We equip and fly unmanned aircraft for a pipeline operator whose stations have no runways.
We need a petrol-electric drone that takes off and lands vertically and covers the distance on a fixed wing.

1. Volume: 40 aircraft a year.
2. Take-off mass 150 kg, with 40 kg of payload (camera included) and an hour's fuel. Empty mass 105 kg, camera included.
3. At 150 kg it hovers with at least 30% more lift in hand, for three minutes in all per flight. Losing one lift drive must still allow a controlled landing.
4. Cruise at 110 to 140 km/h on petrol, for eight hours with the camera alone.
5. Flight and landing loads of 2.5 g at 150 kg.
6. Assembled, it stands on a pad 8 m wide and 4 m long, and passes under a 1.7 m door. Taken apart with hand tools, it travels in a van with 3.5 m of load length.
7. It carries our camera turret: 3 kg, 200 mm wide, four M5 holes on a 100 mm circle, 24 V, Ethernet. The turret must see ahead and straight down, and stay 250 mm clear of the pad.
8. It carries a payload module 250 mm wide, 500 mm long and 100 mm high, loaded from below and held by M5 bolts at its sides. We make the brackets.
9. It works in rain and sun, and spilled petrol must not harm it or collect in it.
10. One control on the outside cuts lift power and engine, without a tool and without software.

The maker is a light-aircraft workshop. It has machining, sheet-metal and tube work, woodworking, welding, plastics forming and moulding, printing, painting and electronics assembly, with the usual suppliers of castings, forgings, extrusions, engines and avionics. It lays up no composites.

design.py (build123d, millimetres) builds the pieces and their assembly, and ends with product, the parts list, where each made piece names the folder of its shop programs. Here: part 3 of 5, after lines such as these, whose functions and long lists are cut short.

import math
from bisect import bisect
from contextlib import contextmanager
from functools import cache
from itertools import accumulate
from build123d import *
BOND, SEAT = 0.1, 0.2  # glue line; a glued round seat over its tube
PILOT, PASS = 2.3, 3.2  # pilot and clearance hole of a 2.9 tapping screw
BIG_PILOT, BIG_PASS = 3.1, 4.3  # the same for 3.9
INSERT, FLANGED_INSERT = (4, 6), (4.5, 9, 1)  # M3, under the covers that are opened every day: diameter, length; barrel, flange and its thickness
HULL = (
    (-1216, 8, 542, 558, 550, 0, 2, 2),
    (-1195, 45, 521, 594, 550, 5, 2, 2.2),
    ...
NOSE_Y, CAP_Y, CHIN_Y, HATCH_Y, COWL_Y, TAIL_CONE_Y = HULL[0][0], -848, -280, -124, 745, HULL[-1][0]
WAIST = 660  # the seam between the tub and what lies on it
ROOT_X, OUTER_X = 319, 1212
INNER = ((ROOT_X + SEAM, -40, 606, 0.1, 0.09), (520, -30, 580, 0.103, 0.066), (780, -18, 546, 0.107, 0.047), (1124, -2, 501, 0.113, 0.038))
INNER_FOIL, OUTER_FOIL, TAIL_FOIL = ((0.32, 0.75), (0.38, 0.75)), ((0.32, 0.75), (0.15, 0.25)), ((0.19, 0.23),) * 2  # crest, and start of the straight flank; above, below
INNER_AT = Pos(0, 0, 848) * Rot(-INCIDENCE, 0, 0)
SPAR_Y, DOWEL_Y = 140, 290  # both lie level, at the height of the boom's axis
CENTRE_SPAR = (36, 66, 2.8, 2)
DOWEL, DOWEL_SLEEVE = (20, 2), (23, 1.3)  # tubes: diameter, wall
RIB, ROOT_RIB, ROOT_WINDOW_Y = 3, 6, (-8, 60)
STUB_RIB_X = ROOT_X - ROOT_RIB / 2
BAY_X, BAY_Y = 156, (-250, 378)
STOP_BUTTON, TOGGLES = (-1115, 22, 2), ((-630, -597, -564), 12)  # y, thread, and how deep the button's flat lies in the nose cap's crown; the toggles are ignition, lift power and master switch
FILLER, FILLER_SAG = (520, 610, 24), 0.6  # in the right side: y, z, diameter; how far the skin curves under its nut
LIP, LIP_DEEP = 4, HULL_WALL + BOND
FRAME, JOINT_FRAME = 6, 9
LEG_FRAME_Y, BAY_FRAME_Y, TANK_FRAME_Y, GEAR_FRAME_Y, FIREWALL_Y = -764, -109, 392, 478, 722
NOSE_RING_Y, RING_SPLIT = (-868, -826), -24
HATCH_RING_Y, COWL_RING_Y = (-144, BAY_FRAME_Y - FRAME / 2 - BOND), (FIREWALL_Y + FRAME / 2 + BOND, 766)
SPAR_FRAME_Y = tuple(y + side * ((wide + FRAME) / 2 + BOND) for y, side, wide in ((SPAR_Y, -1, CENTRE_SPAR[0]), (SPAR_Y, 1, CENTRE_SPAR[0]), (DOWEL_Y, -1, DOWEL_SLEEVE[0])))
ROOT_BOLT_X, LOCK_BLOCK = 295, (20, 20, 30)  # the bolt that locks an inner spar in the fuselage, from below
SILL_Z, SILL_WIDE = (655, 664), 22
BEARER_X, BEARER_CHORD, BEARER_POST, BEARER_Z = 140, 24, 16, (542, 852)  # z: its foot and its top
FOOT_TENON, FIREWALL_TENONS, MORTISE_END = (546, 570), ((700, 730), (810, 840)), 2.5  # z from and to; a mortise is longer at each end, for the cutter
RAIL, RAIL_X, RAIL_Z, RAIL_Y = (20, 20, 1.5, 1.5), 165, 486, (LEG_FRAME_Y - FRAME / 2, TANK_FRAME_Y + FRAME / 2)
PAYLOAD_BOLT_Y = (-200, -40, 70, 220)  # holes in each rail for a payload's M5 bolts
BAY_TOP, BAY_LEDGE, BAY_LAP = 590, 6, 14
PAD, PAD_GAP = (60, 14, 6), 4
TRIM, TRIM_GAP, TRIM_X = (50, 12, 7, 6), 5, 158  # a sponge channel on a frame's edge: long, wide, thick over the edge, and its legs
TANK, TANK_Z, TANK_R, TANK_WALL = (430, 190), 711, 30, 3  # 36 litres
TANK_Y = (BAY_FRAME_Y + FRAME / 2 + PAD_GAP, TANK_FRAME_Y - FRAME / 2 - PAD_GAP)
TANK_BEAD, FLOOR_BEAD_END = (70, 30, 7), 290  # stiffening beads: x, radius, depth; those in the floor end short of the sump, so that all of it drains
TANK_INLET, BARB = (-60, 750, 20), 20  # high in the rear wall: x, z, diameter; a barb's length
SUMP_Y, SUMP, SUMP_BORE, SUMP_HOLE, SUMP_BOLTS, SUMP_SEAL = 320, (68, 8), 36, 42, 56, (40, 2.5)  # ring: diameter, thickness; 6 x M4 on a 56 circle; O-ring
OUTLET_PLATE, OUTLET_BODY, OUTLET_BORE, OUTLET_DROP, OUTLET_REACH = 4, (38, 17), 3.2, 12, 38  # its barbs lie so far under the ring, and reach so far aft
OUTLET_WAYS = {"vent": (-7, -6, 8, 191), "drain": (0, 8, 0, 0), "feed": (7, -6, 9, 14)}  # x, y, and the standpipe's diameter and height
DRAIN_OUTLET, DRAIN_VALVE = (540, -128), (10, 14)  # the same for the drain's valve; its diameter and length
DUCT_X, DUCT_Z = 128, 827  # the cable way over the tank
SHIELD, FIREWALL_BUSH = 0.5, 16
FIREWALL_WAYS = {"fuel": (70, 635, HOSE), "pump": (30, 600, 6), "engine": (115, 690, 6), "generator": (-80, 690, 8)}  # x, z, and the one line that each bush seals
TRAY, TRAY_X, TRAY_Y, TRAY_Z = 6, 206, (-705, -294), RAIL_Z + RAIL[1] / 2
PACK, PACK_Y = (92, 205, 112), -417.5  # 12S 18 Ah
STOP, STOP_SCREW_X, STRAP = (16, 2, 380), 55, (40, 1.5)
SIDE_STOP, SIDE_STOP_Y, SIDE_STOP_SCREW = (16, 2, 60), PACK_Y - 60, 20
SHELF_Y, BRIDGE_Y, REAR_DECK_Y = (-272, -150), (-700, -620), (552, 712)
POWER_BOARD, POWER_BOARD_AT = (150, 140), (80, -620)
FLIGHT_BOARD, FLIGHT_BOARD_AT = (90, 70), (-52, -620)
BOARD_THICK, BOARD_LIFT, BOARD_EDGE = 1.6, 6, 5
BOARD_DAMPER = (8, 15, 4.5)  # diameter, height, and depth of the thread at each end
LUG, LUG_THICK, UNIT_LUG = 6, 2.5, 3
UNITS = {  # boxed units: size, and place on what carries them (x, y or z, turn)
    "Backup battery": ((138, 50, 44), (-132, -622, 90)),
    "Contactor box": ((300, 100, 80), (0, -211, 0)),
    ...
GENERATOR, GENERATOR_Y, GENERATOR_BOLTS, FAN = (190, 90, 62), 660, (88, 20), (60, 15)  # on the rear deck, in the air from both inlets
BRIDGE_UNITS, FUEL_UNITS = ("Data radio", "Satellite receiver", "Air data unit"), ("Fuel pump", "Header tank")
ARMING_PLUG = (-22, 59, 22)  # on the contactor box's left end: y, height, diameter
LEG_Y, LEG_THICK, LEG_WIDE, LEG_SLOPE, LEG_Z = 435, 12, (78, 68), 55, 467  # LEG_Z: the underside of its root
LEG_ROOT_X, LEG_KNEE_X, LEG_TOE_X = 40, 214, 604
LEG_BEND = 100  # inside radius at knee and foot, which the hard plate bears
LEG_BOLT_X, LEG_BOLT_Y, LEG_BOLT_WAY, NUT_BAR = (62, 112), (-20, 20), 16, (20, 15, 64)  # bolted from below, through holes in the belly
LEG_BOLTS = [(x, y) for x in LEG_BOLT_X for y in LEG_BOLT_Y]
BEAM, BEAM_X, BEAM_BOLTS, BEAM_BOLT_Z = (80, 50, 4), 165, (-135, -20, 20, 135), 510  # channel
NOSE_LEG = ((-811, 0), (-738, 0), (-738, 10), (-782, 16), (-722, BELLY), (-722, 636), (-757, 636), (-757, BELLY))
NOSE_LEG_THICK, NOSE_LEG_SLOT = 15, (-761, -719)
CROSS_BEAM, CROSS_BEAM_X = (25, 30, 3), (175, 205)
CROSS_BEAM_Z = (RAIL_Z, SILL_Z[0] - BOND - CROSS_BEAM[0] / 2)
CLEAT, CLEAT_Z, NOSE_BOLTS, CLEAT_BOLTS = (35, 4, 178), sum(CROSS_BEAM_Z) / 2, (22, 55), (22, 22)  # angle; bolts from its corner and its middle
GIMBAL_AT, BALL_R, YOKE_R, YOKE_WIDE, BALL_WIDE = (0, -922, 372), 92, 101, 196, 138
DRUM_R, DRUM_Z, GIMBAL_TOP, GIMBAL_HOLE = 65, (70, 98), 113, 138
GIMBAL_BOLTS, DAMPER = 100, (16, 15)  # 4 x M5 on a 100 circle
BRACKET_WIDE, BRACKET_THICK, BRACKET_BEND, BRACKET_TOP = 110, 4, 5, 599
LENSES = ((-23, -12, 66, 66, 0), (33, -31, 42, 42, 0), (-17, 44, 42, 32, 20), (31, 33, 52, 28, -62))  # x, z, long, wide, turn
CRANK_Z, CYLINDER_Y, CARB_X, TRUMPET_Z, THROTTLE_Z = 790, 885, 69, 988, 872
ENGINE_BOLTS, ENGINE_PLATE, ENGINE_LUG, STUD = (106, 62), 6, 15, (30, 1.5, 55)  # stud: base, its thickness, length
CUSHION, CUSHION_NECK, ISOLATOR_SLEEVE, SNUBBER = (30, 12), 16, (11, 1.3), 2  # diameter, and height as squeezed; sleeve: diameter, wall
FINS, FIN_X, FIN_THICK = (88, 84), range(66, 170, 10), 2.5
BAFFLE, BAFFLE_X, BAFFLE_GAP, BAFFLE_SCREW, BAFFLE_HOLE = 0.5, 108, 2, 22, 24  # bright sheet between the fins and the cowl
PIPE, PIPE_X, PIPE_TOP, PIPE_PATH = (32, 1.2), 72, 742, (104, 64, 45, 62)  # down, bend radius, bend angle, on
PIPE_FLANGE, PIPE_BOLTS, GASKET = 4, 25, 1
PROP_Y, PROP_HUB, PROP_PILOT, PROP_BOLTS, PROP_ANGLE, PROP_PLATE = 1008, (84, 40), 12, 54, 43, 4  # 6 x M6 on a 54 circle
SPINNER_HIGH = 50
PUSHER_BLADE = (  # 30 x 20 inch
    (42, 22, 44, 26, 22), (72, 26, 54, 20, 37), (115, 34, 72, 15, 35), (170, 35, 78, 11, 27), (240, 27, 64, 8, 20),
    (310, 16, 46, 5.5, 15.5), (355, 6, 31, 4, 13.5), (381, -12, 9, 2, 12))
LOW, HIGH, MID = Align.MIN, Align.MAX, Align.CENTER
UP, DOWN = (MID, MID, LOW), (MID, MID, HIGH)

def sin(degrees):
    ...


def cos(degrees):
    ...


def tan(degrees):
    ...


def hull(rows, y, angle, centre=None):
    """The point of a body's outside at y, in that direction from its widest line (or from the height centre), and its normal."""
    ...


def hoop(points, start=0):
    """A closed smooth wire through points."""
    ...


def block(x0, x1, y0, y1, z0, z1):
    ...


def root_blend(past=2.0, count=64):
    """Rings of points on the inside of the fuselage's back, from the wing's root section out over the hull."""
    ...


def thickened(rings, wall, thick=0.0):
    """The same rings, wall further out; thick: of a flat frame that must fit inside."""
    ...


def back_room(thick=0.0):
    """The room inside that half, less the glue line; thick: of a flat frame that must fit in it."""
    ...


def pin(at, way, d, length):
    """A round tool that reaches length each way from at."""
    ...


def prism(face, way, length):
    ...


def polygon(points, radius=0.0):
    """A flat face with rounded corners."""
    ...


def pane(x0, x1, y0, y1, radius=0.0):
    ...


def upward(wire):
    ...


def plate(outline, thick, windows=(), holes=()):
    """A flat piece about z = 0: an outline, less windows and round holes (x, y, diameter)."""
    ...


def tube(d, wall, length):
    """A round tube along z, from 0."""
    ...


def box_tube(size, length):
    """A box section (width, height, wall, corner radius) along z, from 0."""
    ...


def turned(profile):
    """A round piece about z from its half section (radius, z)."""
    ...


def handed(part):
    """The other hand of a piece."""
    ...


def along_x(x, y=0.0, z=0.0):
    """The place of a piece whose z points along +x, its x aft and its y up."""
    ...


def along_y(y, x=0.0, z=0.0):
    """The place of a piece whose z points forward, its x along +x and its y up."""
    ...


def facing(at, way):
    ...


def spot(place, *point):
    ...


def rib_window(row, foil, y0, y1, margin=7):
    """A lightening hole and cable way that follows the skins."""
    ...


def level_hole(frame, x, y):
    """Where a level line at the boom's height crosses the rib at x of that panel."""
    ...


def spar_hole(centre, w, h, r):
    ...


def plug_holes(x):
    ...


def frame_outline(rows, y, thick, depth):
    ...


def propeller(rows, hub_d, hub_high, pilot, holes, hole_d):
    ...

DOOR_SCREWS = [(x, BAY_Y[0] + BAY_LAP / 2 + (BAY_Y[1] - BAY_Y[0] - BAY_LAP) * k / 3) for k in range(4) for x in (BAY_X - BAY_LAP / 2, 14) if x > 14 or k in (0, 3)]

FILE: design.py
def make_bay_ledge():
    window = pane(-20, BAY_X - BAY_LAP, BAY_Y[0] + BAY_LAP, BAY_Y[1] - BAY_LAP, 8)
    front, rear = BAY_Y[0] - 10, BAY_Y[1] + 10
    outline = polygon([(1, front), (BAY_X + 9, front), (BAY_X + 9, rear - 180), (BAY_X + 2, rear), (1, rear)], 6)
    return plate(outline, BAY_LEDGE, [window], [(*at, FLANGED_INSERT[0] + BOND) for at in DOOR_SCREWS])


# ================================================================ Fuselage: frames
def hull_section(y, thick=FRAME):
    """What a frame may fill at y: the hull, and over the waist the blend into the wing roots."""
    stub = STUB_RIB_X - ROOT_RIB / 2 - BOND
    with BuildSketch() as sketch:
        add(frame_outline(HULL, y, thick, LIP_DEEP))
        add(pane(-400, 400, WAIST, 1000), mode=Mode.SUBTRACT)
        if y > HATCH_Y:
            half = (back_room(thick) & along_y(y) * pane(0, stub, WAIST, 1000)).face()
            add([upward(Plane(along_y(y)).to_local_coords(face.outer_wire())) for face in (half, handed(half))])
    return sketch.sketch


def sill_edge(y):
    """The sill's outer edge."""
    return min(point.X - LIP_DEEP / normal.X for point, normal in (hull(HULL, y, 0, z) for z in SILL_Z))


def mirrored(*faces):
    return [*faces, *(upward(handed(face).outer_wire()) for face in faces)]


def sill_notches(y):
    return mirrored(pane(sill_edge(y) - SILL_WIDE - 3, 400, SILL_Z[0] - BOND, SILL_Z[1] + BOND, 1.5))


def rail_holes():
    half = RAIL[0] / 2 + BOND
    return mirrored(pane(RAIL_X - half, RAIL_X + half, RAIL_Z - half, RAIL_Z + half, RAIL[3]))


def bay_arch():
    """A frame over the payload bay stands on the rails."""
    inner, outer, top = RAIL_X - RAIL[0] / 2, RAIL_X + RAIL[0] / 2 + BOND, RAIL_Z + RAIL[1] / 2 + BOND
    return [pane(-inner, inner, 0, BAY_TOP, 30), pane(-outer, outer, 0, top, RAIL[3]), pane(-400, 400, 0, RAIL_Z - RAIL[1] / 2)]


def cable_duct():
    return pane(-DUCT_X, DUCT_X, TANK_Z + TANK[1] / 2 - 4, DUCT_Z, 6)


def under_sills():
    return pane(-400, 400, SILL_Z[0] - BOND, 1000)


def unit_lugs(name):
    """A boxed unit's screw holes, about its middle."""
    long, wide, _ = UNITS[name][0]
    return [(side * (long / 2 + LUG), y) for side in (1, -1) for y in ((8 - wide / 2, wide / 2 - 8) if wide > 60 else (0,))]


def unit_place(name):
    x, y, turn = UNITS[name][1]
    return Pos(x, y) * Rot(0, 0, turn)


def unit_window(name):
    long, wide, _ = UNITS[name][0]
    return unit_place(name) * pane(12 - long / 2, long / 2 - 12, 12 - wide / 2, wide / 2 - 12, 7)


def unit_pilots(*names):
    return [(*tuple(spot(unit_place(name), *at))[:2], PILOT) for name in names for at in unit_lugs(name)]


CLEAT_X = NOSE_LEG_THICK / 2 + CLEAT_BOLTS[0]
CLEAT_HOLES = [(side * CLEAT_X, CLEAT_Z + z) for side in (1, -1) for z in (-CLEAT_BOLTS[1], CLEAT_BOLTS[1])]
CROSS_BEAM_HOLES = [(side * CLEAT_X, z) for side in (1, -1) for z in CROSS_BEAM_Z]
BEAM_HOLES = [(x, BEAM_BOLT_Z, 6.6) for x in BEAM_BOLTS]


def make_leg_frame():
    windows = mirrored(pane(62, 195, 512, 620, 24))
    return plate(hull_section(LEG_FRAME_Y), FRAME, [under_sills(), *rail_holes(), *windows], [(*at, 5.5) for at in CLEAT_HOLES + CROSS_BEAM_HOLES])

def make_joint_frame():
    return plate(hull_section(CHIN_Y, JOINT_FRAME), JOINT_FRAME, [under_sills(), *rail_holes(), pane(-205, 205, 512, 800, 40)])


def make_bay_frame():
    windows = [cable_duct(), *mirrored(pane(14, 200, 614, 784, 30))]
    return plate(hull_section(BAY_FRAME_Y), FRAME, [*bay_arch(), *sill_notches(BAY_FRAME_Y), *windows])


def mortises(*tenons):
    half = FRAME / 2 + BOND
    return mirrored(*(pane(BEARER_X - half, BEARER_X + half, low - MORTISE_END, high + MORTISE_END, 1.5) for low, high in tenons))


TOP_TENON = (BEARER_Z[1] - BEARER_CHORD, BEARER_Z[1])


def spar_frame(y, bearers=False):
    """It carries the wing's spars and cradles the tank."""
    w, h = TANK[0] / 2 + TRIM_GAP, TANK[1] / 2 + TRIM_GAP
    windows = [pane(-w, w, TANK_Z - h, TANK_Z + h, TANK_R + TRIM_GAP), cable_duct(), *mirrored(pane(10, 100, 845, 892, 15))]
    windows += mortises(TOP_TENON) if bearers else mirrored(pane(118, 190, 845, 880, 15))
    return plate(hull_section(y), FRAME, [*bay_arch(), *sill_notches(y), *windows])


def make_front_spar_frame():
    return spar_frame(SPAR_FRAME_Y[0])


def make_middle_spar_frame():
    return spar_frame(SPAR_FRAME_Y[1])


def make_rear_spar_frame():
    return spar_frame(SPAR_FRAME_Y[2], bearers=True)


def make_tank_frame():
    inner, outer = BEARER_X - 16, BEARER_X + 16
    windows = [pane(-inner, inner, TANK_Z + TANK[1] / 2 - 4, 885, 10), pane(-inner, inner, 545, 612, 24), *mortises(TOP_TENON, FOOT_TENON)]
    windows += mirrored(pane(14, inner, 630, 784, 30), pane(outer, 208, 560, 784, 24), pane(outer + 6, 250, 815, 875, 24))
    return plate(hull_section(TANK_FRAME_Y), FRAME, [*rail_holes(), *sill_notches(TANK_FRAME_Y), *windows], BEAM_HOLES)


def make_engine_bearer():
    """A truss on the rear deck. Its top chord runs through the tank frame into the rear spar frame, under the sleeve of the wing's rear tube."""
    front, rear, (foot, top) = TANK_FRAME_Y + FRAME / 2 + BOND, FIREWALL_Y - FRAME / 2 - BOND, BEARER_Z
    nose, deck, knee, half = SPAR_FRAME_Y[2] - FRAME / 2, SILL_Z[1] + TRAY + BOND, REAR_DECK_Y[0], BEARER_CHORD / 2

    def tenon(shoulder, way, start, end):
        tip = shoulder + way * (FRAME + BOND)
        return [(shoulder, start), (tip, start), (tip, end), (shoulder, end)]

    outline = [(nose, top), (nose, TOP_TENON[0]), (front, TOP_TENON[0]), *tenon(front, -1, *FOOT_TENON[::-1]), (front, foot), (front + half, foot), (knee, deck), (rear, deck),
               *(corner for span in FIREWALL_TENONS for corner in tenon(rear, 1, *span)), (rear, top)]
    left, right, node = front + BEARER_POST - half, rear - BEARER_POST + half, (knee - half / 2, deck + half)
    bays = [((left, foot + half), node, (left, top - half)), ((left, top - half), node, (right, top - half)), (node, (right, node[1]), (right, top - half))]
    windows = [polygon([tuple(corner)[:2] for corner in polygon(bay).outer_wire().offset_2d(-half).vertices()], 8) for bay in bays]
    return plate(polygon(outline, 1.5), FRAME, windows)


def make_gear_frame():
    return plate(frame_outline(HULL, GEAR_FRAME_Y, FRAME, LIP_DEEP), FRAME, [under_sills(), pane(-180, 180, 540, 800, 40)], BEAM_HOLES)


ENGINE_HOLES = [(x * ENGINE_BOLTS[0], CRANK_Z + z * ENGINE_BOLTS[1]) for x in (1, -1) for z in (1, -1)]
FIREWALL_HOLES = [*((*at, 8.5) for at in ENGINE_HOLES), *((x, z, FIREWALL_BUSH) for x, z, _ in FIREWALL_WAYS.values())]


def make_firewall():
    return plate(hull_section(FIREWALL_Y), FRAME, [*sill_notches(FIREWALL_Y), *mortises(*FIREWALL_TENONS)], [*FIREWALL_HOLES, *unit_pilots("Ignition unit")])


def make_heat_shield():
    outline = frame_outline(HULL, COWL_RING_Y[0], 0, LIP_DEEP + LIP + 1)
    return plate(outline, SHIELD, holes=[*FIREWALL_HOLES, *((x, z, PASS) for x, z, _ in unit_pilots("Ignition unit"))])


def deck_screws(span):
    return [(sill_edge(y) - SILL_WIDE / 2 - 3, y) for y in (span[0] + 12, span[1] - 12)]


def make_sill():
    """The longeron behind the waist seam."""
    start, end = NOSE_RING_Y[1] + BOND, FIREWALL_Y + FRAME / 2
    ys = [start + (end - start) * k / 48 for k in range(49)]
    outer, inner = ([Vector(sill_edge(y) - inset, y) for y in ys] for inset in (0, SILL_WIDE))
    outline = Wire([Edge.make_spline(outer), Edge.make_line(outer[-1], inner[-1]), Edge.make_spline(inner[::-1]), Edge.make_line(inner[0], outer[0])])
    return plate(upward(outline), SILL_Z[1] - SILL_Z[0], holes=[(*at, PILOT) for span in (SHELF_Y, BRIDGE_Y) for at in deck_screws(span)])


def deck_outline(span):
    half = [(sill_edge(y) - 6, y) for y in span]
    return polygon(half + [(-x, y) for x, y in half[::-1]], 6)


def deck(span, *units):
    """A plate across the sills, open under its units."""
    holes = [(side * x, y, PASS) for x, y in deck_screws(span) for side in (1, -1)]
    return plate(deck_outline(span), TRAY, map(unit_window, units), [*holes, *unit_pilots(*units)])


def make_shelf():
    return deck(SHELF_Y, "Contactor box")


def make_bridge():
    return deck(BRIDGE_Y, *BRIDGE_UNITS)


GENERATOR_HOLES = [(a * GENERATOR_BOLTS[0], b * GENERATOR_BOLTS[1]) for a in (1, -1) for b in (1, -1)]


def make_rear_deck():
    """The generator unit stands on it; pump and header tank hang under it, so that fuel drips away from the electrics."""
    x, y = GENERATOR_BOLTS[0] - 10, GENERATOR[1] / 2 - 10
    windows = [pane(-x, x, GENERATOR_Y - y, GENERATOR_Y + y, 10), *map(unit_window, FUEL_UNITS), *mirrored(polygon([(124, 566), (186, 566), (142, 680), (124, 680)], 7))]
    return plate(deck_outline(REAR_DECK_Y), TRAY, windows, [*((x, GENERATOR_Y + y, 4.5) for x, y in GENERATOR_HOLES), *unit_pilots(*FUEL_UNITS)])


STOP_Y = [PACK_Y + side * (PACK[1] / 2 + PAD_GAP) for side in (-1, 1)]
STOP_HOLE = 10
TRAY_SCREW_Y = (TRAY_Y[0] + 15, STOP_Y[0] - STOP_HOLE, STOP_Y[1] + STOP_HOLE)
STRAP_X = (2, 2 + 2 * PACK[0])  # the sides of a pair of packs
SIDE_STOP_X = STRAP_X[1] + PAD_GAP
PACK_X = sorted(side * (STRAP_X[0] + k * PACK[0]) for side in (1, -1) for k in (0.5, 1.5))


def make_rail():
    with BuildPart() as part:
        add(box_tube(RAIL, RAIL_Y[1] - RAIL_Y[0]))
        add([pin((0, RAIL[1] / 2, RAIL_Y[1] - y), (0, 1, 0), BIG_PILOT, 4) for y in TRAY_SCREW_Y], mode=Mode.SUBTRACT)
        add([pin((0, 0, RAIL_Y[1] - y), (1, 0, 0), 5.5, RAIL[0]) for y in PAYLOAD_BOLT_Y], mode=Mode.SUBTRACT)
    return part.part


def board_holes(size):
    return [(x * (size[0] / 2 - BOARD_EDGE), y * (size[1] / 2 - BOARD_EDGE)) for x in (1, -1) for y in (1, -1)]


def make_tray():
    holes = [(side * RAIL_X, y, BIG_PASS) for side in (1, -1) for y in TRAY_SCREW_Y] + [(side * STOP_SCREW_X, y, PILOT) for side in (1, -1) for y in TRAY_SCREW_Y[1:]]
    holes += [(side * (SIDE_STOP_X + at), SIDE_STOP_Y + y, PILOT) for side in (1, -1) for _, at, y, _ in SIDE_STOP_HOLES]
    holes += [(at[0] + x, at[1] + y, d) for size, at, d in ((POWER_BOARD, POWER_BOARD_AT, PILOT), (FLIGHT_BOARD, FLIGHT_BOARD_AT, PASS)) for x, y in board_holes(size)]
    windows = [unit_window("Backup battery"), *mirrored(*(pane(x0, x0 + 54, PACK_Y - 80, PACK_Y + 80, 16) for x0 in (22, 94)))]
    windows += [Pos(at) * pane(14 - long / 2, long / 2 - 14, 14 - wide / 2, wide / 2 - 14, 10) for (long, wide), at in ((POWER_BOARD, POWER_BOARD_AT), (FLIGHT_BOARD, FLIGHT_BOARD_AT))]
    windows += [pane(x - 4, x + 4, PACK_Y - STRAP[0] / 2 - 5, PACK_Y + STRAP[0] / 2 + 5, 3.5) for x in (-STRAP_X[1] - 2, 0, STRAP_X[1] + 2)]
    return plate(pane(-TRAY_X, TRAY_X, *TRAY_Y, 10), TRAY, windows, [*holes, *unit_pilots("Backup battery")])


def angle_bar(size, holes):
    """An equal angle (leg, wall, length) about z = 0 with its corner on z; holes: leg (0 along x, 1 along y), from the corner, z, diameter."""
    leg, wall, length = size
    with BuildPart() as part:
        with BuildSketch():
            Polygon((0, 0), (leg, 0), (leg, wall), (wall, wall), (wall, leg), (0, leg), align=None)
        extrude(amount=length / 2, both=True)
        add([pin((0, at, z) if k else (at, 0, z), (k, 1 - k, 0), d, wall + 1) for k, at, z, d in holes], mode=Mode.SUBTRACT)
    return part.part


STOP_HOLES = [(0, STOP_HOLE, side * x, d) for side in (1, -1) for x, d in ((RAIL_X, BIG_PASS), (STOP_SCREW_X, PASS))]


def make_pack_stop():
    """It stops the packs and stiffens the tray under them."""
    return angle_bar(STOP, STOP_HOLES)


SIDE_STOP_HOLES = [(0, STOP_HOLE, side * SIDE_STOP_SCREW, PASS) for side in (1, -1)]


def make_side_stop():
    return angle_bar(SIDE_STOP, SIDE_STOP_HOLES)


def make_sponge_pad():
    with BuildPart() as part:
        Box(*PAD, align=UP)
    return part.part


def make_edge_trim():
    """It sits on a frame's edge, z = 0, and runs along x."""
    long, wide, thick, legs = TRIM
    with BuildPart() as part:
        with BuildSketch(Plane.YZ):
            add(pane(-wide / 2, wide / 2, -legs, thick, 2))
            Rectangle(FRAME, legs, align=(MID, HIGH), mode=Mode.SUBTRACT)
        extrude(amount=long / 2, both=True)
    return part.part


def bent_strip(corners, thick, inside, wide):
    """A strip, wide along y, whose middle follows corners (x, z), bent to that inside radius."""
    with BuildPart() as part:
        with BuildLine(Plane.XZ) as middle:
            FilletPolyline(*corners, radius=inside + thick / 2)
        start, way = Vector(corners[0][0], 0, corners[0][1]), Vector(corners[1][0] - corners[0][0], 0, corners[1][1] - corners[0][1])
        with BuildSketch(Plane(start, x_dir=(0, 1, 0), z_dir=way)):
            Rectangle(wide, thick)
        sweep(path=middle.wire())
    return part.part


def make_pack_strap():
    """Webbing, pulled tight round a pair of packs, the tray and the rail; about the packs' underside."""
    (x0, x1), (wide, thick), under = STRAP_X, STRAP, -TRAY - RAIL[1]
    corners = [(x0, -TRAY), (RAIL_X - RAIL[0] / 2, under), (RAIL_X + RAIL[0] / 2, under), (x1, -TRAY), (x1, PACK[2]), (x0, PACK[2])]
    with BuildPart() as part:
        with BuildSketch(Plane.XZ):
            add(inside := polygon(corners))
            offset(amount=thick)
            add(inside, mode=Mode.SUBTRACT)
        extrude(amount=wide / 2, both=True)
    return part.part


def make_centre_spar():
    with BuildPart() as part:
        add(box_tube(CENTRE_SPAR, 2 * ROOT_X))
        add([pin((0, -CENTRE_SPAR[1] / 2, ROOT_X + side * ROOT_BOLT_X), (0, 1, 0), 6.6, 6) for side in (1, -1)], mode=Mode.SUBTRACT)
    return part.part


def make_dowel_sleeve():
    return tube(*DOWEL_SLEEVE, 2 * ROOT_X)


def make_stub_rib():
    """It closes the fuselage's wing root and carries the sockets."""
    outline = upward(hoop([Vector(p.Y, p.Z) for p in (spot(INNER_AT.inverse(), *p) for p in thickened(root_blend(), -BOND)[0])]))
    windows = [spar_hole(level_hole(INNER_AT, STUB_RIB_X, SPAR_Y), *CENTRE_SPAR[:2], CENTRE_SPAR[3]), rib_window(INNER[0], INNER_FOIL, DOWEL_Y + 26, INNER[0][2] - 110, 11),
               rib_window(INNER[0], INNER_FOIL, *ROOT_WINDOW_Y, 11), pane(INNER[0][2] - 30, 700, -50, 50)]
    return plate(outline, ROOT_RIB, windows, [(*level_hole(INNER_AT, STUB_RIB_X, DOWEL_Y), DOWEL_SLEEVE[0] + SEAT), *plug_holes(STUB_RIB_X)])


def capsule(r, length):
    """A round bar along z from 0, with a dome under it."""
    with BuildPart() as part:
        with BuildSketch(Plane.YZ):
            Circle(r)
            Rectangle(2 * r, length, align=(MID, LOW))
            add(pane(0, r, -r, length), mode=Mode.INTERSECT)
        revolve(axis=Axis.Z)
    return part.part


def tank_body(depth=0.0):
    with BuildPart() as part:
        Box(TANK[0] - 2 * depth, TANK_Y[1] - TANK_Y[0] - 2 * depth, TANK[1] - 2 * depth)
        fillet(part.edges(), TANK_R - depth)
        x, r, deep = TANK_BEAD
        z, end = TANK[1] / 2 + r - deep, FLOOR_BEAD_END - r - sum(TANK_Y) / 2
        floor_bead = along_y(end) * capsule(r + depth, TANK_Y[1] - TANK_Y[0])
        for side in (1, -1):
            add([pin((side * x, 0, z), (0, 1, 0), 2 * (r + depth), 300), Pos(side * x, 0, -z) * floor_bead], mode=Mode.SUBTRACT)
    return part.part


SUMP_AT, SUMP_Z = (0, SUMP_Y - sum(TANK_Y) / 2, -TANK[1] / 2), TANK_Z - TANK[1] / 2 - SUMP[1]
INLET_AT = (TANK_INLET[0], (TANK_Y[1] - TANK_Y[0]) / 2, TANK_INLET[1] - TANK_Z)
TANK_HOLES = [(SUMP_AT, (0, 0, 1), SUMP_HOLE), (INLET_AT, (0, -1, 0), TANK_INLET[2])]
SUMP_HOLES = [(SUMP_BOLTS / 2 * cos(a), SUMP_BOLTS / 2 * sin(a)) for a in range(0, 360, 60)]


def make_fuel_tank():
    with BuildPart() as part:
        add(tank_body())
        add(tank_body(TANK_WALL), mode=Mode.SUBTRACT)
        add([pin(at, way, d, 8) for at, way, d in TANK_HOLES], mode=Mode.SUBTRACT)
    return part.part


def make_filler():
    """A dry-break coupling with its cap; its flange lies on the skin."""
    r = FILLER[2] / 2
    return turned([(3.5, -BARB - 22), (5, -BARB - 22), (5.8, -BARB - 16), (5.3, -BARB - 16), (5.3, -22), (r, -22), (r, 0), (r + 5, 0), (r + 5, 2), (r + 1, 3), (r + 1, 9), (r - 1, 11), (0, 11), (0, 7), (3.5, 7)])


def hose_barb(d, bore, wall):
    """It is spin-welded into the tank, and ends flush with its inside."""
    r, inside, outside = d / 2, bore / 2, bore / 2 + wall
    return turned([(inside, -TANK_WALL), (r, -TANK_WALL), (r, 0), (r + 4, 0), (r + 4, 3), (outside, 3), (outside, BARB - 6), (outside + 0.5, BARB - 6), (outside - 0.1, BARB), (inside, BARB)])


def make_sump_ring():
    """It is spin-welded into the tank's floor, and has six blind brass threads; its underside lies on z = 0."""
    (d, thick), bore, neck = SUMP, SUMP_BORE / 2, SUMP_HOLE / 2
    with BuildPart() as part:
        add(turned([(bore + 0.5, 0), (d / 2, 0), (d / 2, thick), (neck, thick), (neck, thick + TANK_WALL), (bore, thick + TANK_WALL), (bore, 0.5)]))
        with Locations(*SUMP_HOLES):
            Cylinder(2, thick - 1, align=UP, mode=Mode.SUBTRACT)
    return part.part


SEAL_GROOVE = (SUMP_SEAL[0] / 2, 1.3 * SUMP_SEAL[1], 0.8 * SUMP_SEAL[1])  # inner radius, width, depth


def hose_nipple(length):
    """A barb for the thin hose, along z from 0."""
    return turned([(0, 0), (2.6, 0), (2.6, length - 5), (3, length - 5), (2.4, length), (0, length)])


def make_fuel_outlet():
    """Its face lies on z = 0. The tall pipe is vent and level probe, the short one the strainer, and the drain is flush; their barbs point aft."""
    (d, deep), (inner, wide, sunk), r = OUTLET_BODY, SEAL_GROOVE, SUMP[0] / 2
    with BuildPart() as part:
        add(turned([(0, -deep), (d / 2 - 1, -deep), (d / 2, 1 - deep), (d / 2, -OUTLET_PLATE), (r, -OUTLET_PLATE), (r, 0), (inner + wide, 0), (inner + wide, -sunk), (inner, -sunk), (inner, 0), (0, 0)]))
        for x, y, pipe, high in OUTLET_WAYS.values():
            add(facing((x, 0, -OUTLET_DROP), (0, 1, 0)) * hose_nipple(OUTLET_REACH))
            if pipe:
                with Locations((x, y)):
                    Cylinder(pipe / 2, high, align=UP)
            with Locations((x, y, -OUTLET_DROP - OUTLET_BORE / 2 - 0.5)):
                Cylinder(OUTLET_BORE / 2 + 0.2, TANK[1] + 20, align=UP, mode=Mode.SUBTRACT)
            with Locations(facing((x, y, -OUTLET_DROP), (0, 1, 0))):
                Cylinder(OUTLET_BORE / 2, 2 * OUTLET_REACH, align=UP, mode=Mode.SUBTRACT)
        with Locations(*SUMP_HOLES):
            Cylinder(2.25, 20, mode=Mode.SUBTRACT)
    return part.part


def make_sump_seal():
    with BuildPart() as part:
        Torus(sum(SUMP_SEAL) / 2, SUMP_SEAL[1] / 2)
    return part.part


def make_tank_inlet():
    return hose_barb(TANK_INLET[2], 7, 1.8)


def make_filler_nut():
    return panel_nut(FILLER[2], 28, 4)


def make_drain_valve():
    """Its flange lies on the skin; a sampler's pin pushes it open."""
    r, long = DRAIN_VALVE[0] / 2, DRAIN_VALVE[1]
    with BuildPart() as part:
        add(turned([(0, -long), (r, -long), (r, 0), (r + 3, 0), (r + 3, 1), (r + 1, 2), (2, 2), (2, 0), (0, 0)]))
        add(facing((0, 0, -long), (0, 0, -1)) * hose_nipple(BARB))
    return part.part


TEE_HIGH = 11


def make_fuel_tee():
    """Its flange lies on the heat shield, z = 0. One barb points forward to the pump, and one aft and one sideways, for the two carburettors."""
    r, wall = (FIREWALL_BUSH - BOND) / 2, FRAME + SHIELD
    with BuildPart() as part:
        add(turned([(0, -wall), (r, -wall), (r, 0), (r + 2.5, 0), (r + 2.5, 2), (5, 2), (5, TEE_HIGH + 5), (0, TEE_HIGH + 5)]))
        for at, way in (((0, 0, -wall), (0, 0, -1)), ((0, 0, TEE_HIGH), (0, 0, 1)), ((0, 0, TEE_HIGH), (-1, 0, 0))):
            add(facing(at, way) * hose_nipple(BARB))
        add([pin((0, 0, 0), (0, 0, 1), OUTLET_BORE, 2 * BARB), pin((-BARB, 0, TEE_HIGH), (1, 0, 0), 2.8, BARB)], mode=Mode.SUBTRACT)
    return part.part


# ================================================================ Legs
def leg_corners():
    top = LEG_Z + LEG_THICK / 2
    return [(LEG_ROOT_X, top), (LEG_KNEE_X, top), (LEG_KNEE_X + LEG_Z / tan(LEG_SLOPE), LEG_THICK / 2), (LEG_TOE_X, LEG_THICK / 2)]


def make_main_leg():
    """A leaf spring that narrows between its two bends."""
    knee, tangent = leg_corners()[1], (LEG_BEND + LEG_THICK / 2) * tan(LEG_SLOPE / 2)
    slope, long = Pos(knee[0], 0, knee[1]) * Rot(0, LEG_SLOPE, 0), LEG_Z / sin(LEG_SLOPE)
    with BuildPart() as part:
        add(bent_strip(leg_corners(), LEG_THICK, LEG_BEND, LEG_WIDE[0]))
        for side in (1, -1):
            wedge = [(tangent, LEG_WIDE[0] / 2), (long - tangent, LEG_WIDE[1] / 2), (long + 100, LEG_WIDE[1] / 2), (long + 100, 60), (tangent, 60)]
            add(slope * plate(polygon([(x, side * y) for x, y in wedge]), 200), mode=Mode.SUBTRACT)
        add([pin((x, y, LEG_Z), (0, 0, 1), 8.5, 20) for x, y in LEG_BOLTS], mode=Mode.SUBTRACT)
    return part.part


def beam_holes():
    """Where each hole is drilled from, its way and its diameter."""
    web = [((y, 0, side * x), (0, 1, 0), 8.5) for x, y in LEG_BOLTS for side in (1, -1)]
    return web + [((side * BEAM[0] / 2, BEAM_BOLT_Z - LEG_Z - LEG_THICK, x), (-side, 0, 0), 6.6) for x in BEAM_BOLTS for side in (1, -1)]


def channel(size, half, holes):
    """A channel (wide, high, wall) along z, its back on y = 0; holes: where each is drilled from, its way and its diameter."""
    w, h, wall = size
    with BuildPart() as part:
        with BuildSketch():
            Rectangle(w, h, align=(MID, LOW))
            with Locations((0, wall)):
                Rectangle(w - 2 * wall, h, align=(MID, LOW), mode=Mode.SUBTRACT)
        extrude(amount=half, both=True)
        add([pin(at, way, d, wall + 1) for at, way, d in holes], mode=Mode.SUBTRACT)
    return part.part


def make_leg_beam():
    return channel(BEAM, BEAM_X, beam_holes())


def make_nut_bar():
    """Bonded in the beam, it takes the threads of two leg bolts."""
    with BuildPart() as part:
        Box(*NUT_BAR)
        add([pin((0, 0, z), (0, 1, 0), 8, NUT_BAR[1]) for z in LEG_BOLT_Y], mode=Mode.SUBTRACT)
    return part.part


CROSS_BEAM_DRILLED = [((0, 0, side * CLEAT_X), (0, 1, 0), 5.5) for side in (1, -1)]


def make_lower_cross_beam():
    return channel(CROSS_BEAM, CROSS_BEAM_X[0], CROSS_BEAM_DRILLED)


def make_upper_cross_beam():
    return channel(CROSS_BEAM, CROSS_BEAM_X[1], CROSS_BEAM_DRILLED)


CLEAT_Y = LEG_FRAME_Y + FRAME / 2
NOSE_HOLES = [(CLEAT_Y + NOSE_BOLTS[0], CLEAT_Z + side * NOSE_BOLTS[1]) for side in (1, -1)]
CLEAT_DRILLED = [(k, at, side * z, d) for k, (at, z), d in ((0, CLEAT_BOLTS, 5.5), (0, (CLEAT_BOLTS[0], CLEAT_Z - RAIL_Z), 5.5), (1, NOSE_BOLTS, 6.6)) for side in (1, -1)]


def make_nose_leg():
    return plate(polygon(NOSE_LEG, 4), NOSE_LEG_THICK, holes=[(*at, 6.6) for at in NOSE_HOLES])


def make_leg_cleat():
    return angle_bar(CLEAT, CLEAT_DRILLED)


# ================================================================ Gimbal; its pieces lie about the ball's centre
GIMBAL_HOLES = [(GIMBAL_BOLTS / 2 * cos(a), GIMBAL_BOLTS / 2 * sin(a)) for a in range(45, 360, 90)]
BRACKET_AT = Pos(GIMBAL_AT) * Pos(0, 0, GIMBAL_TOP + DAMPER[1]) * Rot(0, 0, 90)  # the middle of its round hole, at its underside; its x points aft
BRACKET_BACK, BRACKET_HOLE = LEG_FRAME_Y - FRAME / 2 - GIMBAL_AT[1], 36


def bracket_corners():
    middle = BRACKET_THICK / 2
    return [(-BRACKET_WIDE / 2, middle), (BRACKET_BACK - middle, middle), (BRACKET_BACK - middle, BRACKET_TOP - BRACKET_AT.position.Z)]


def make_gimbal_bracket():
    with BuildPart() as part:
        add(bent_strip(bracket_corners(), BRACKET_THICK, BRACKET_BEND, BRACKET_WIDE))
        Cylinder(BRACKET_HOLE / 2, 20, mode=Mode.SUBTRACT)
        with Locations(*GIMBAL_HOLES):
            Cylinder(2.75, 20, mode=Mode.SUBTRACT)
        add([pin((BRACKET_BACK, x, z - BRACKET_AT.position.Z), (1, 0, 0), 5.5, 10) for x, z in CLEAT_HOLES], mode=Mode.SUBTRACT)
    return part.part


def make_gimbal_damper():
    """A rubber bobbin with an M5 stud below and an M5 thread above."""
    r, high = DAMPER[0] / 2, DAMPER[1]
    return turned([(0, -7), (2.5, -7), (2.5, 0), (r, 0), (r, 3), (r - 1.5, high / 2), (r, high - 3), (r, high), (2.5, high), (2.5, high - 8), (0, high - 8)])


def make_gimbal_base():
    """Pan motor, encoder and slip ring"""
    with BuildPart() as part:
        add(turned([(20.1, DRUM_Z[1] + 0.3), (DRUM_R, DRUM_Z[1] + 0.3), (DRUM_R, GIMBAL_TOP), (8, GIMBAL_TOP), (8, GIMBAL_TOP + 8), (0, GIMBAL_TOP + 8), (0, GIMBAL_TOP - 4), (20.1, GIMBAL_TOP - 4)]))
        with Locations(*[(x, y, GIMBAL_TOP) for x, y in GIMBAL_HOLES]):
            Cylinder(2.5, 9, align=DOWN, mode=Mode.SUBTRACT)
    return part.part


def make_gimbal_yoke():
    """A hood over the ball with a round cheek on each side."""
    inner = BALL_WIDE / 2 + 0.5
    with BuildPart() as part:
        Sphere(YOKE_R, rotation=(0, 90, 0))
        Box(YOKE_WIDE, 300, 300, mode=Mode.INTERSECT)
        add(turned([(0, DRUM_Z[0]), (DRUM_R, DRUM_Z[0]), (DRUM_R, DRUM_Z[1]), (20, DRUM_Z[1]), (20, GIMBAL_TOP - 4.1), (0, GIMBAL_TOP - 4.1)]))
        add(Sphere(BALL_R + 1, rotation=(0, 90, 0), mode=Mode.PRIVATE) & block(-inner, inner, -200, 200, -200, 200), mode=Mode.SUBTRACT)
        add(prism(along_y(0) * pane(-inner, inner, -200, DRUM_Z[0] + 4, 45), (0, -1, 0), 200), mode=Mode.SUBTRACT)
        add(block(-inner, inner, 0, 200, -200, 0), mode=Mode.SUBTRACT)
        add(pin((0, 0, 0), (1, 0, 0), 40.2, inner + 12), mode=Mode.SUBTRACT)
        for side in (1, -1):
            add([pin((side * 100, 52 * cos(a), 52 * sin(a)), (1, 0, 0), 5, 16) for a in range(30, 360, 60)], mode=Mode.SUBTRACT)
    return part.part


@cache
def lens_block():
    with BuildPart() as part:
        with BuildSketch(Plane.XZ.offset(30)):
            for x, z, long, wide, turn in LENSES:
                with Locations((x, z)):
                    SlotOverall(long, wide, rotation=turn) if long > wide else Circle(wide / 2)
        extrude(amount=BALL_R)
        add(block(-35, 35, -34, -26, -35, 45))
    return part.part


def make_gimbal_ball():
    with BuildPart() as part:
        Sphere(BALL_R, rotation=(180, 90, 0))
        Box(BALL_WIDE, 300, 300, mode=Mode.INTERSECT)
        add(pin((0, 0, 0), (1, 0, 0), 40, BALL_WIDE / 2 + 12))
        add(lens_block(), mode=Mode.SUBTRACT)
    return part.part


def make_gimbal_optics():
    """Zoom camera, thermal imager and the rangefinder's two windows."""
    with BuildPart() as part:
        Sphere(BALL_R - 1, rotation=(180, 90, 0))
        add(lens_block(), mode=Mode.INTERSECT)
    return part.part


# ================================================================ Engine; its pieces lie about the crank's axis between the cylinders
ENGINE_AT = Pos(0, CYLINDER_Y, CRANK_Z)
ENGINE_FACE = FIREWALL_Y + FRAME / 2 + SHIELD + SNUBBER + CUSHION[1] - CYLINDER_Y
PROP_FACE, PORT_Z, SHAFT_HIGH = PROP_Y - PROP_HUB[1] / 2 - CYLINDER_Y, PIPE_TOP - CRANK_Z, THROTTLE_Z - CRANK_Z
PIPE_HOLES = [(side * PIPE_X + x, 0) for side in (1, -1) for x in (-PIPE_BOLTS, PIPE_BOLTS)]
PROP_HOLES = [(PROP_BOLTS / 2 * cos(a), PROP_BOLTS / 2 * sin(a)) for a in range(0, 360, 60)]
HEAD_X = FIN_X[-1] + FIN_THICK
AFT = Rot(-90, 0, 0)  # turns z to point aft


def engine_side():
    """One cylinder with its fins, spark plug, exhaust port and carburettor."""
    top = TRUMPET_Z - CRANK_Z
    with BuildPart() as part:
        add(pin((100, 0, 0), (1, 0, 0), 66, 66))
        for x in FIN_X:
            add(prism(along_x(x) * pane(-FINS[0] / 2, FINS[0] / 2, -FINS[1] / 2, FINS[1] / 2, 14), (1, 0, 0), FIN_THICK))
        add(pin((176, 0, 0), (1, 0, 0), 18, 11))
        add(prism(Pos(PIPE_X, 0, PORT_Z) * pane(-32, 32, -20, 20, 8), (0, 0, 1), 24))
        add(Pos(CARB_X, 0, 0) * turned([(0, 20), (19, 20), (19, top - 22), (22, top - 11), (31, top - 4), (31, top), (27, top), (18.5, top - 9), (15, top - 22), (15, 48), (0, 48)]))
        add(Pos(CARB_X, 0, SHAFT_HIGH + 26) * plate(pane(-23, 23, -21, 21, 5), 32, holes=[(0, 0, 30)]))
        add(pin((CARB_X, -22, SHAFT_HIGH + 26), (0, 1, 0), 28, 4))
        for x, z in ((-34, 36), (-32, 20), (30, 20)):
            add(pin((CARB_X + x * 0.85, 8, SHAFT_HIGH + z), (1, 0, 0), 9, 9))
        add(pin((PIPE_X, 0, PORT_Z), (0, 0, 1), PIPE[0] - 2 * PIPE[1], 18), mode=Mode.SUBTRACT)
        add([pin((HEAD_X, y, 0), (1, 0, 0), 4, 9) for y in (-BAFFLE_SCREW, BAFFLE_SCREW)], mode=Mode.SUBTRACT)
    return part.part


def make_engine():
    """A two-stroke boxer of 275 cm3 with its starter-generator and mounting plate."""
    x, z = ENGINE_BOLTS
    with BuildPart() as part:
        with BuildSketch(Plane(along_y(ENGINE_FACE))):
            RectangleRounded(2 * (x + ENGINE_LUG), 2 * (z + ENGINE_LUG), ENGINE_LUG)
            with Locations((0, z + 2 + ENGINE_LUG), (0, -z - 2 - ENGINE_LUG)):
                SlotOverall(2 * (x - ENGINE_LUG), 2 * ENGINE_LUG, mode=Mode.SUBTRACT)
        extrude(amount=-ENGINE_PLATE)
        add(AFT * turned([(0, ENGINE_FACE), (62, ENGINE_FACE), (62, -92), (36, -92), (36, -62), (47, -50), (47, 50), (28, 64), (24, PROP_FACE - 20), (12.6, PROP_FACE - 20), (12.6, -90), (0, -90)]))
        add([side := engine_side(), handed(side)])
        add(block(-20, 20, -18, 12, 40, SHAFT_HIGH - 26))
        add(pin((0, 0, SHAFT_HIGH), (1, 0, 0), 6.1, 100), mode=Mode.SUBTRACT)
        add([pin((a, ENGINE_FACE, b - CRANK_Z), (0, 1, 0), CUSHION_NECK, 10) for a, b in ENGINE_HOLES], mode=Mode.SUBTRACT)
        add([pin((*at, PORT_Z), (0, 0, 1), 5, 9) for at in PIPE_HOLES], mode=Mode.SUBTRACT)
    return part.part


PILOT_END = PROP_HUB[1] + PROP_PLATE + 8


def make_crankshaft():
    """With its propeller flange, whose face is at z = 0."""
    r = PROP_PILOT / 2
    with BuildPart() as part:
        add(turned([(0, -PROP_FACE - 89.9), (12.5, -PROP_FACE - 89.9), (12.5, -19.9), (20, -19.9), (20, -14), (36, -14), (36, 0), (r, 0), (r, PILOT_END), (2.5, PILOT_END), (2.5, PILOT_END - 10), (0, PILOT_END - 10)]))
        with Locations(*PROP_HOLES):
            Cylinder(3, 14, align=DOWN, mode=Mode.SUBTRACT)
    return part.part


def make_throttle_servo():
    """A hollow-shaft actuator between the carburettors"""
    with BuildPart() as part:
        add(block(-20, 20, -18, 12, -26, 5))
        fillet(part.edges().filter_by(Axis.X).group_by(Axis.Z)[-1], 3)
        add(pin((0, 0, 0), (1, 0, 0), 6.1, 30), mode=Mode.SUBTRACT)
    return part.part


def make_throttle_shaft():
    """With both butterflies and the levers for a manual setting."""
    with BuildPart() as part:
        add(pin((0, 0, 0), (1, 0, 0), 6, 101))
        for side in (1, -1):
            add(pin((side * CARB_X, 0, 0), (0, 0, 1), 29, 0.6))
            with BuildSketch(Plane.YZ.offset(side * 99)):
                SlotCenterPoint((16, 24), (0, 0), 11)
            extrude(amount=2, both=True)
    return part.part

def cushion(neck):
    """A rubber ring on z = 0, with a neck that high."""
    (d, high), bore = CUSHION, ISOLATOR_SLEEVE[0] / 2
    collar = [(CUSHION_NECK / 2, high), (CUSHION_NECK / 2, high + neck - 0.5), (CUSHION_NECK / 2 - 0.5, high + neck), (bore, high + neck)] if neck else [(bore, high)]
    return turned([(bore, 0), (d / 2 - 2, 0), (d / 2, high / 3), (d / 2, high), *collar])


def make_engine_isolator():
    """The cushion that takes the thrust; its neck fills the hole in the engine's plate."""
    return cushion(ENGINE_PLATE)


def make_rebound_cushion():
    return cushion(0)


ISOLATOR_LONG = 2 * CUSHION[1] + ENGINE_PLATE


def make_isolator_sleeve():
    """The nut is tightened against it, which sets the cushions' squeeze."""
    return tube(*ISOLATOR_SLEEVE, ISOLATOR_LONG)


def make_snubbing_washer():
    """It is wider than the hole in the engine's plate, and holds the engine if the rubber fails."""
    return tube(CUSHION[0], (CUSHION[0] - 8.4) / 2, SNUBBER)


def make_firewall_stud():
    """Its base is bonded to the firewall's front, so that an isolator is changed from the engine's side."""
    base, thick, long = STUD
    return turned([(0, -long), (3.5, -long), (4, 0.5 - long), (4, 0), (base / 2, 0), (base / 2, thick), (0, thick)])


def baffle_corners():
    """The middle of its sheet: it lies on z = 0 against the cylinder's head, and its legs reach over the fins."""
    x, z = FINS[1] / 2 + BAFFLE_GAP, BAFFLE / 2
    return [(-x, HEAD_X - BAFFLE_X), (-x, -z), (x, -z), (x, HEAD_X - BAFFLE_X)]


BAFFLE_HOLES = [(0, 0, BAFFLE_HOLE), (0, -BAFFLE_SCREW, 4.5), (0, BAFFLE_SCREW, 4.5)]


def make_cylinder_baffle():
    """It keeps the air in the fins, and their heat from the cowl."""
    with BuildPart() as part:
        add(bent_strip(baffle_corners(), BAFFLE, 2 * BAFFLE, FINS[0]))
        add([pin((x, y, 0), (0, 0, 1), d, 2) for x, y, d in BAFFLE_HOLES], mode=Mode.SUBTRACT)
    return part.part


def make_exhaust_pipe():
    down, radius, angle, on = PIPE_PATH
    with BuildPart() as part:
        with BuildLine(Plane.YZ) as path:
            drop = Line((0, 0), (0, -down))
            bend = JernArc(drop @ 1, drop % 1, radius, angle)
            Line(bend @ 1, bend @ 1 + (bend % 1) * on)
        with BuildSketch():
            Circle(PIPE[0] / 2)
            Circle(PIPE[0] / 2 - PIPE[1], mode=Mode.SUBTRACT)
        sweep(path=path.wire())
    return part.part


def port_plate(thick, bore):
    return plate(pane(-PIPE_BOLTS - 8, PIPE_BOLTS + 8, -21, 21, 12), thick, holes=[(0, 0, bore), (PIPE_BOLTS, 0, 5.5), (-PIPE_BOLTS, 0, 5.5)])


def make_exhaust_flange():
    return port_plate(PIPE_FLANGE, PIPE[0] + 0.2)


def make_exhaust_gasket():
    return port_plate(GASKET, PIPE[0])


def make_pusher_propeller():
    return propeller(PUSHER_BLADE, *PROP_HUB, PROP_PILOT, PROP_HOLES, 6.2)


def make_propeller_plate():
    return plate(Face(Wire.make_circle(PROP_HUB[0] / 2)), PROP_PLATE, holes=[(0, 0, PROP_PILOT + 0.2), *((x, y, 6.6) for x, y in PROP_HOLES)])


def make_spinner():
    """It stands on the propeller's plate; a post in its middle is screwed to the crankshaft, and its floor is keyed on the heads of the propeller's bolts."""
    r, seat = PROP_HUB[0] / 2, PILOT_END - PROP_HUB[1] - PROP_PLATE
    with BuildPart() as part:
        with BuildSketch(Plane.XZ):
            Ellipse(r, SPINNER_HIGH)
            Ellipse(r - 2, SPINNER_HIGH - 2, mode=Mode.SUBTRACT)
            add([pane(0, 8.5, 2, SPINNER_HIGH - 2), pane(0, r - 1, 2, 4)])
            add(pane(0, r, 0, SPINNER_HIGH), mode=Mode.INTERSECT)
            add([pane(0, PROP_PILOT / 2 + 0.2, 0, seat), pane(0, 2.75, 0, SPINNER_HIGH), pane(0, 5, seat + 3, SPINNER_HIGH)], mode=Mode.SUBTRACT)
        revolve(axis=Axis.Z)
        with Locations(*PROP_HOLES):
            Cylinder(5.3, 10, mode=Mode.SUBTRACT)
    return part.part


# ================================================================ Electrics
def boxed_unit(name, ribs=0):
    """A case on z = 0 with screw lugs, and cooling ribs if it needs them."""
    long, wide, high = UNITS[name][0]
    with BuildPart() as part:
        add(prism(pane(-long / 2, long / 2, -wide / 2, wide / 2, 4), (0, 0, 1), high))
        chamfer(part.faces().sort_by(Axis.Z)[-1].edges(), 1.5)
        if ribs:
            with Locations((0, 0, high)), GridLocations(0, 9, 1, ribs):
                Box(long - 16, 5, 12, mode=Mode.SUBTRACT)
        with Locations(*unit_lugs(name)):
            Box(2 * LUG + 1, 9, UNIT_LUG, align=UP)
            Cylinder(PASS / 2, 10, mode=Mode.SUBTRACT)
    return part.part


def make_backup_battery():
    return boxed_unit("Backup battery")


ARMING_AT = along_x(UNITS["Contactor box"][0][0] / 2, *ARMING_PLUG[:2])


def make_contactor_box():
    with BuildPart() as part:
        add(boxed_unit("Contactor box"))
        add(pin(ARMING_AT.position, (1, 0, 0), ARMING_PLUG[2] + 0.1, 16), mode=Mode.SUBTRACT)
        add(pin(spot(ARMING_AT, 0, 0, -7), (0, 1, 0), 4.2, ARMING_PLUG[2] / 2 + 3.2), mode=Mode.SUBTRACT)
    return part.part


def make_arming_plug():
    """It locks with a quarter turn, by two bayonet pins."""
    r = ARMING_PLUG[2] / 2
    with BuildPart() as part:
        add(turned([(0, -15), (r - 1, -15), (r, -14), (r, 0), (r + 3, 0), (r + 3, 8), (r - 3, 14), (r - 3, 34), (r + 3, 38), (r + 3, 44), (0, 44)]))
        add(pin((0, 0, -7), (1, 0, 0), 4, r + 3))
    return part.part


def make_data_radio():
    return boxed_unit("Data radio", 5)


def make_satellite_receiver():
    return boxed_unit("Satellite receiver")


def make_air_data_unit():
    return boxed_unit("Air data unit")


def make_generator_unit():
    """A ribbed case on z = 0 with a fan on top, screwed down from below."""
    long, wide, high = GENERATOR
    with BuildPart() as part:
        add(prism(pane(-long / 2, long / 2, -wide / 2, wide / 2, 4), (0, 0, 1), high))
        with Locations((0, 0, high)):
            with GridLocations(0, 9, 1, 8):
                Box(long, 5, 40, mode=Mode.SUBTRACT)
            Box(FAN[0], FAN[0], FAN[1], align=UP)
            Cylinder(FAN[0] / 2 - 2, FAN[1], align=UP, mode=Mode.SUBTRACT)
            Cylinder(FAN[0] / 4, FAN[1], align=UP)
        with Locations(*GENERATOR_HOLES):
            Cylinder(2, 8, align=UP, mode=Mode.SUBTRACT)
    return part.part


def make_ignition_unit():
    return boxed_unit("Ignition unit")


def make_fuel_pump():
    return boxed_unit("Fuel pump")


def make_header_tank():
    return boxed_unit("Header tank")


TOGGLE_BODY, TOGGLE_NECK, STOP_BODY = (18, 30, 26), 11, 32


def make_toggle_switch():
    """Its shoulder lies on z = 0, behind the panel."""
    with BuildPart() as part:
        Box(*TOGGLE_BODY, align=DOWN)
        add(tube(TOGGLES[1], TOGGLES[1] / 2 - 3.05, TOGGLE_NECK))
    return part.part


def make_toggle_lever():
    return turned([(0, 0.1), (3, 0.1), (3, TOGGLE_NECK + 1), (2, TOGGLE_NECK + 3), (3.5, 26), (2.5, 29), (0, 29)])


def make_stop_button():
    """Its bezel lies on z = 0, on the panel."""
    r = STOP_BUTTON[1] / 2
    return turned([(0, -STOP_BODY), (r - 1, -STOP_BODY), (r - 1, -12), (r, -11), (r, 0), (r + 3.5, 0), (r + 3.5, 5), (7.05, 5), (7.05, -6), (0, -6)])


def make_stop_head():
    return turned([(0, -1), (7, -1), (7, 14), (17, 14), (17, 19), (12, 23), (0, 24)])


def panel_nut(d, flats, thick):
    with BuildPart() as part:
        with BuildSketch():
            RegularPolygon(flats / 2, 6, major_radius=False)
            Circle(d / 2, mode=Mode.SUBTRACT)
        extrude(amount=thick)
    return part.part


def make_toggle_nut():
    return panel_nut(TOGGLES[1], 15, 3)


def make_stop_nut():
    return panel_nut(STOP_BUTTON[1], 27, 5)


def make_lift_pack():
    with BuildPart() as part:
        Box(*PACK, align=UP)
        fillet(part.edges(), 4)
    return part.part


def bare_board(size):
    with BuildPart() as part:
        with BuildSketch():
            RectangleRounded(*size, 3)
            with Locations(*board_holes(size)):
                Circle(PASS / 2, mode=Mode.SUBTRACT)
        extrude(amount=BOARD_THICK)
    return part.part


def make_power_board():
    return bare_board(POWER_BOARD)


def make_flight_board():
    return bare_board(FLIGHT_BOARD)


def make_board_spacer():
    return tube(7, 1.9, BOARD_LIFT)


def make_board_damper():
    """A gel bobbin with a thread in each end; no metal runs through it."""
    (d, high, deep), r = BOARD_DAMPER, 1.5
    return turned([(0, deep), (r, deep), (r, 0), (d / 2, 0), (d / 2, deep), (d / 2 - 0.5, high / 2), (d / 2, high - deep), (d / 2, high), (r, high), (r, high - deep), (0, high - deep)])


# ================================================================ Standard parts
# Machine screws that have no lock nut go in with thread-locking compound
CAP_HEADS = {3: (5.5, 2.5), 4: (7, 3), 5: (8.5, 4), 6: (10, 5), 8: (13, 6)}  # ISO 4762: head diameter, key
LOCK_NUTS = {5: (8, 4.7, 6.2), 6: (10, 5.2, 7), 8: (13, 6.8, 9.2)}  # ISO 7040: across flats, height of the hexagon, height
WASHERS = {3: (3.2, 7, 0.5), 6: (6.4, 12, 1.6)}  # ISO 7089
PAN_HEADS = {2.9: (5.5, 2.4), 3.9: (7.4, 3.2)}


def make_cap_screw(d, length):
    head, key = CAP_HEADS[d]
    with BuildPart() as part:
        add(turned([(0, -length), (d / 2 - 0.5, -length), (d / 2, 0.5 - length), (d / 2, 0), (head / 2, 0), (head / 2, 0.9 * d), (head / 2 - 0.1 * d, d), (0, d)]))
        with BuildSketch(Plane.XY.offset(d)):
            RegularPolygon(key / 2, 6, major_radius=False)
        extrude(amount=-0.55 * d, mode=Mode.SUBTRACT)
    return part.part


def make_button_screw(length):
    """ISO 7380, M3."""
    with BuildPart() as part:
        add(turned([(0, -length), (1.15, -length), (1.5, 0.35 - length), (1.5, 0), (2.85, 0), (2.85, 0.25), (2.6, 0.7), (2, 1.25), (1.2, 1.65), (0, 1.65)]))
        with BuildSketch(Plane.XY.offset(1.65)):
            RegularPolygon(1, 6, major_radius=False)
        extrude(amount=-1.1, mode=Mode.SUBTRACT)
    return part.part


def make_insert():
    return turned([(1.5, -INSERT[1]), (INSERT[0] / 2, -INSERT[1]), (INSERT[0] / 2, 0), (1.5, 0)])


def make_flanged_insert():
    """Its flange lies on z = 0, behind the ledge, and the screw draws it home."""
    barrel, flange, thick = FLANGED_INSERT
    return turned([(1.5, -BAY_LEDGE), (barrel / 2, -BAY_LEDGE), (barrel / 2, 0), (flange / 2, 0), (flange / 2, thick), (1.5, thick)])


def make_tapping_screw(d, length):
    head, high = PAN_HEADS[d]
    with BuildPart() as part:
        add(turned([(0, -length), (0.1 * d, -length), (d / 2, 0.8 * d - length), (d / 2, 0), (head / 2, 0), (head / 2, 0.58 * high), (head / 3, high), (0, high)]))
        with Locations((0, 0, high)):
            Box(head / 2, 0.7, high, mode=Mode.SUBTRACT)
            Box(0.7, head / 2, high, mode=Mode.SUBTRACT)
    return part.part


def make_lock_nut(d):
    flats, hexagon, high = LOCK_NUTS[d]
    with BuildPart() as part:
        with BuildSketch():
            RegularPolygon(flats / 2, 6, major_radius=False)
        extrude(amount=hexagon)
        Cylinder(0.46 * flats, high, align=UP)
        Cylinder(d / 2, high, align=UP, mode=Mode.SUBTRACT)
    return part.part


def make_washer(d):
    bore, outside, thick = WASHERS[d]
    return tube(outside, (outside - bore) / 2, thick)


# ================================================================ Putting it together
X, Y, Z = Vector(1, 0, 0), Vector(0, 1, 0), Vector(0, 0, 1)
OTHER_HAND = {"left": "right", "cw": "ccw", "ccw": "cw"}
OVER = Rot(180, 0, 0)
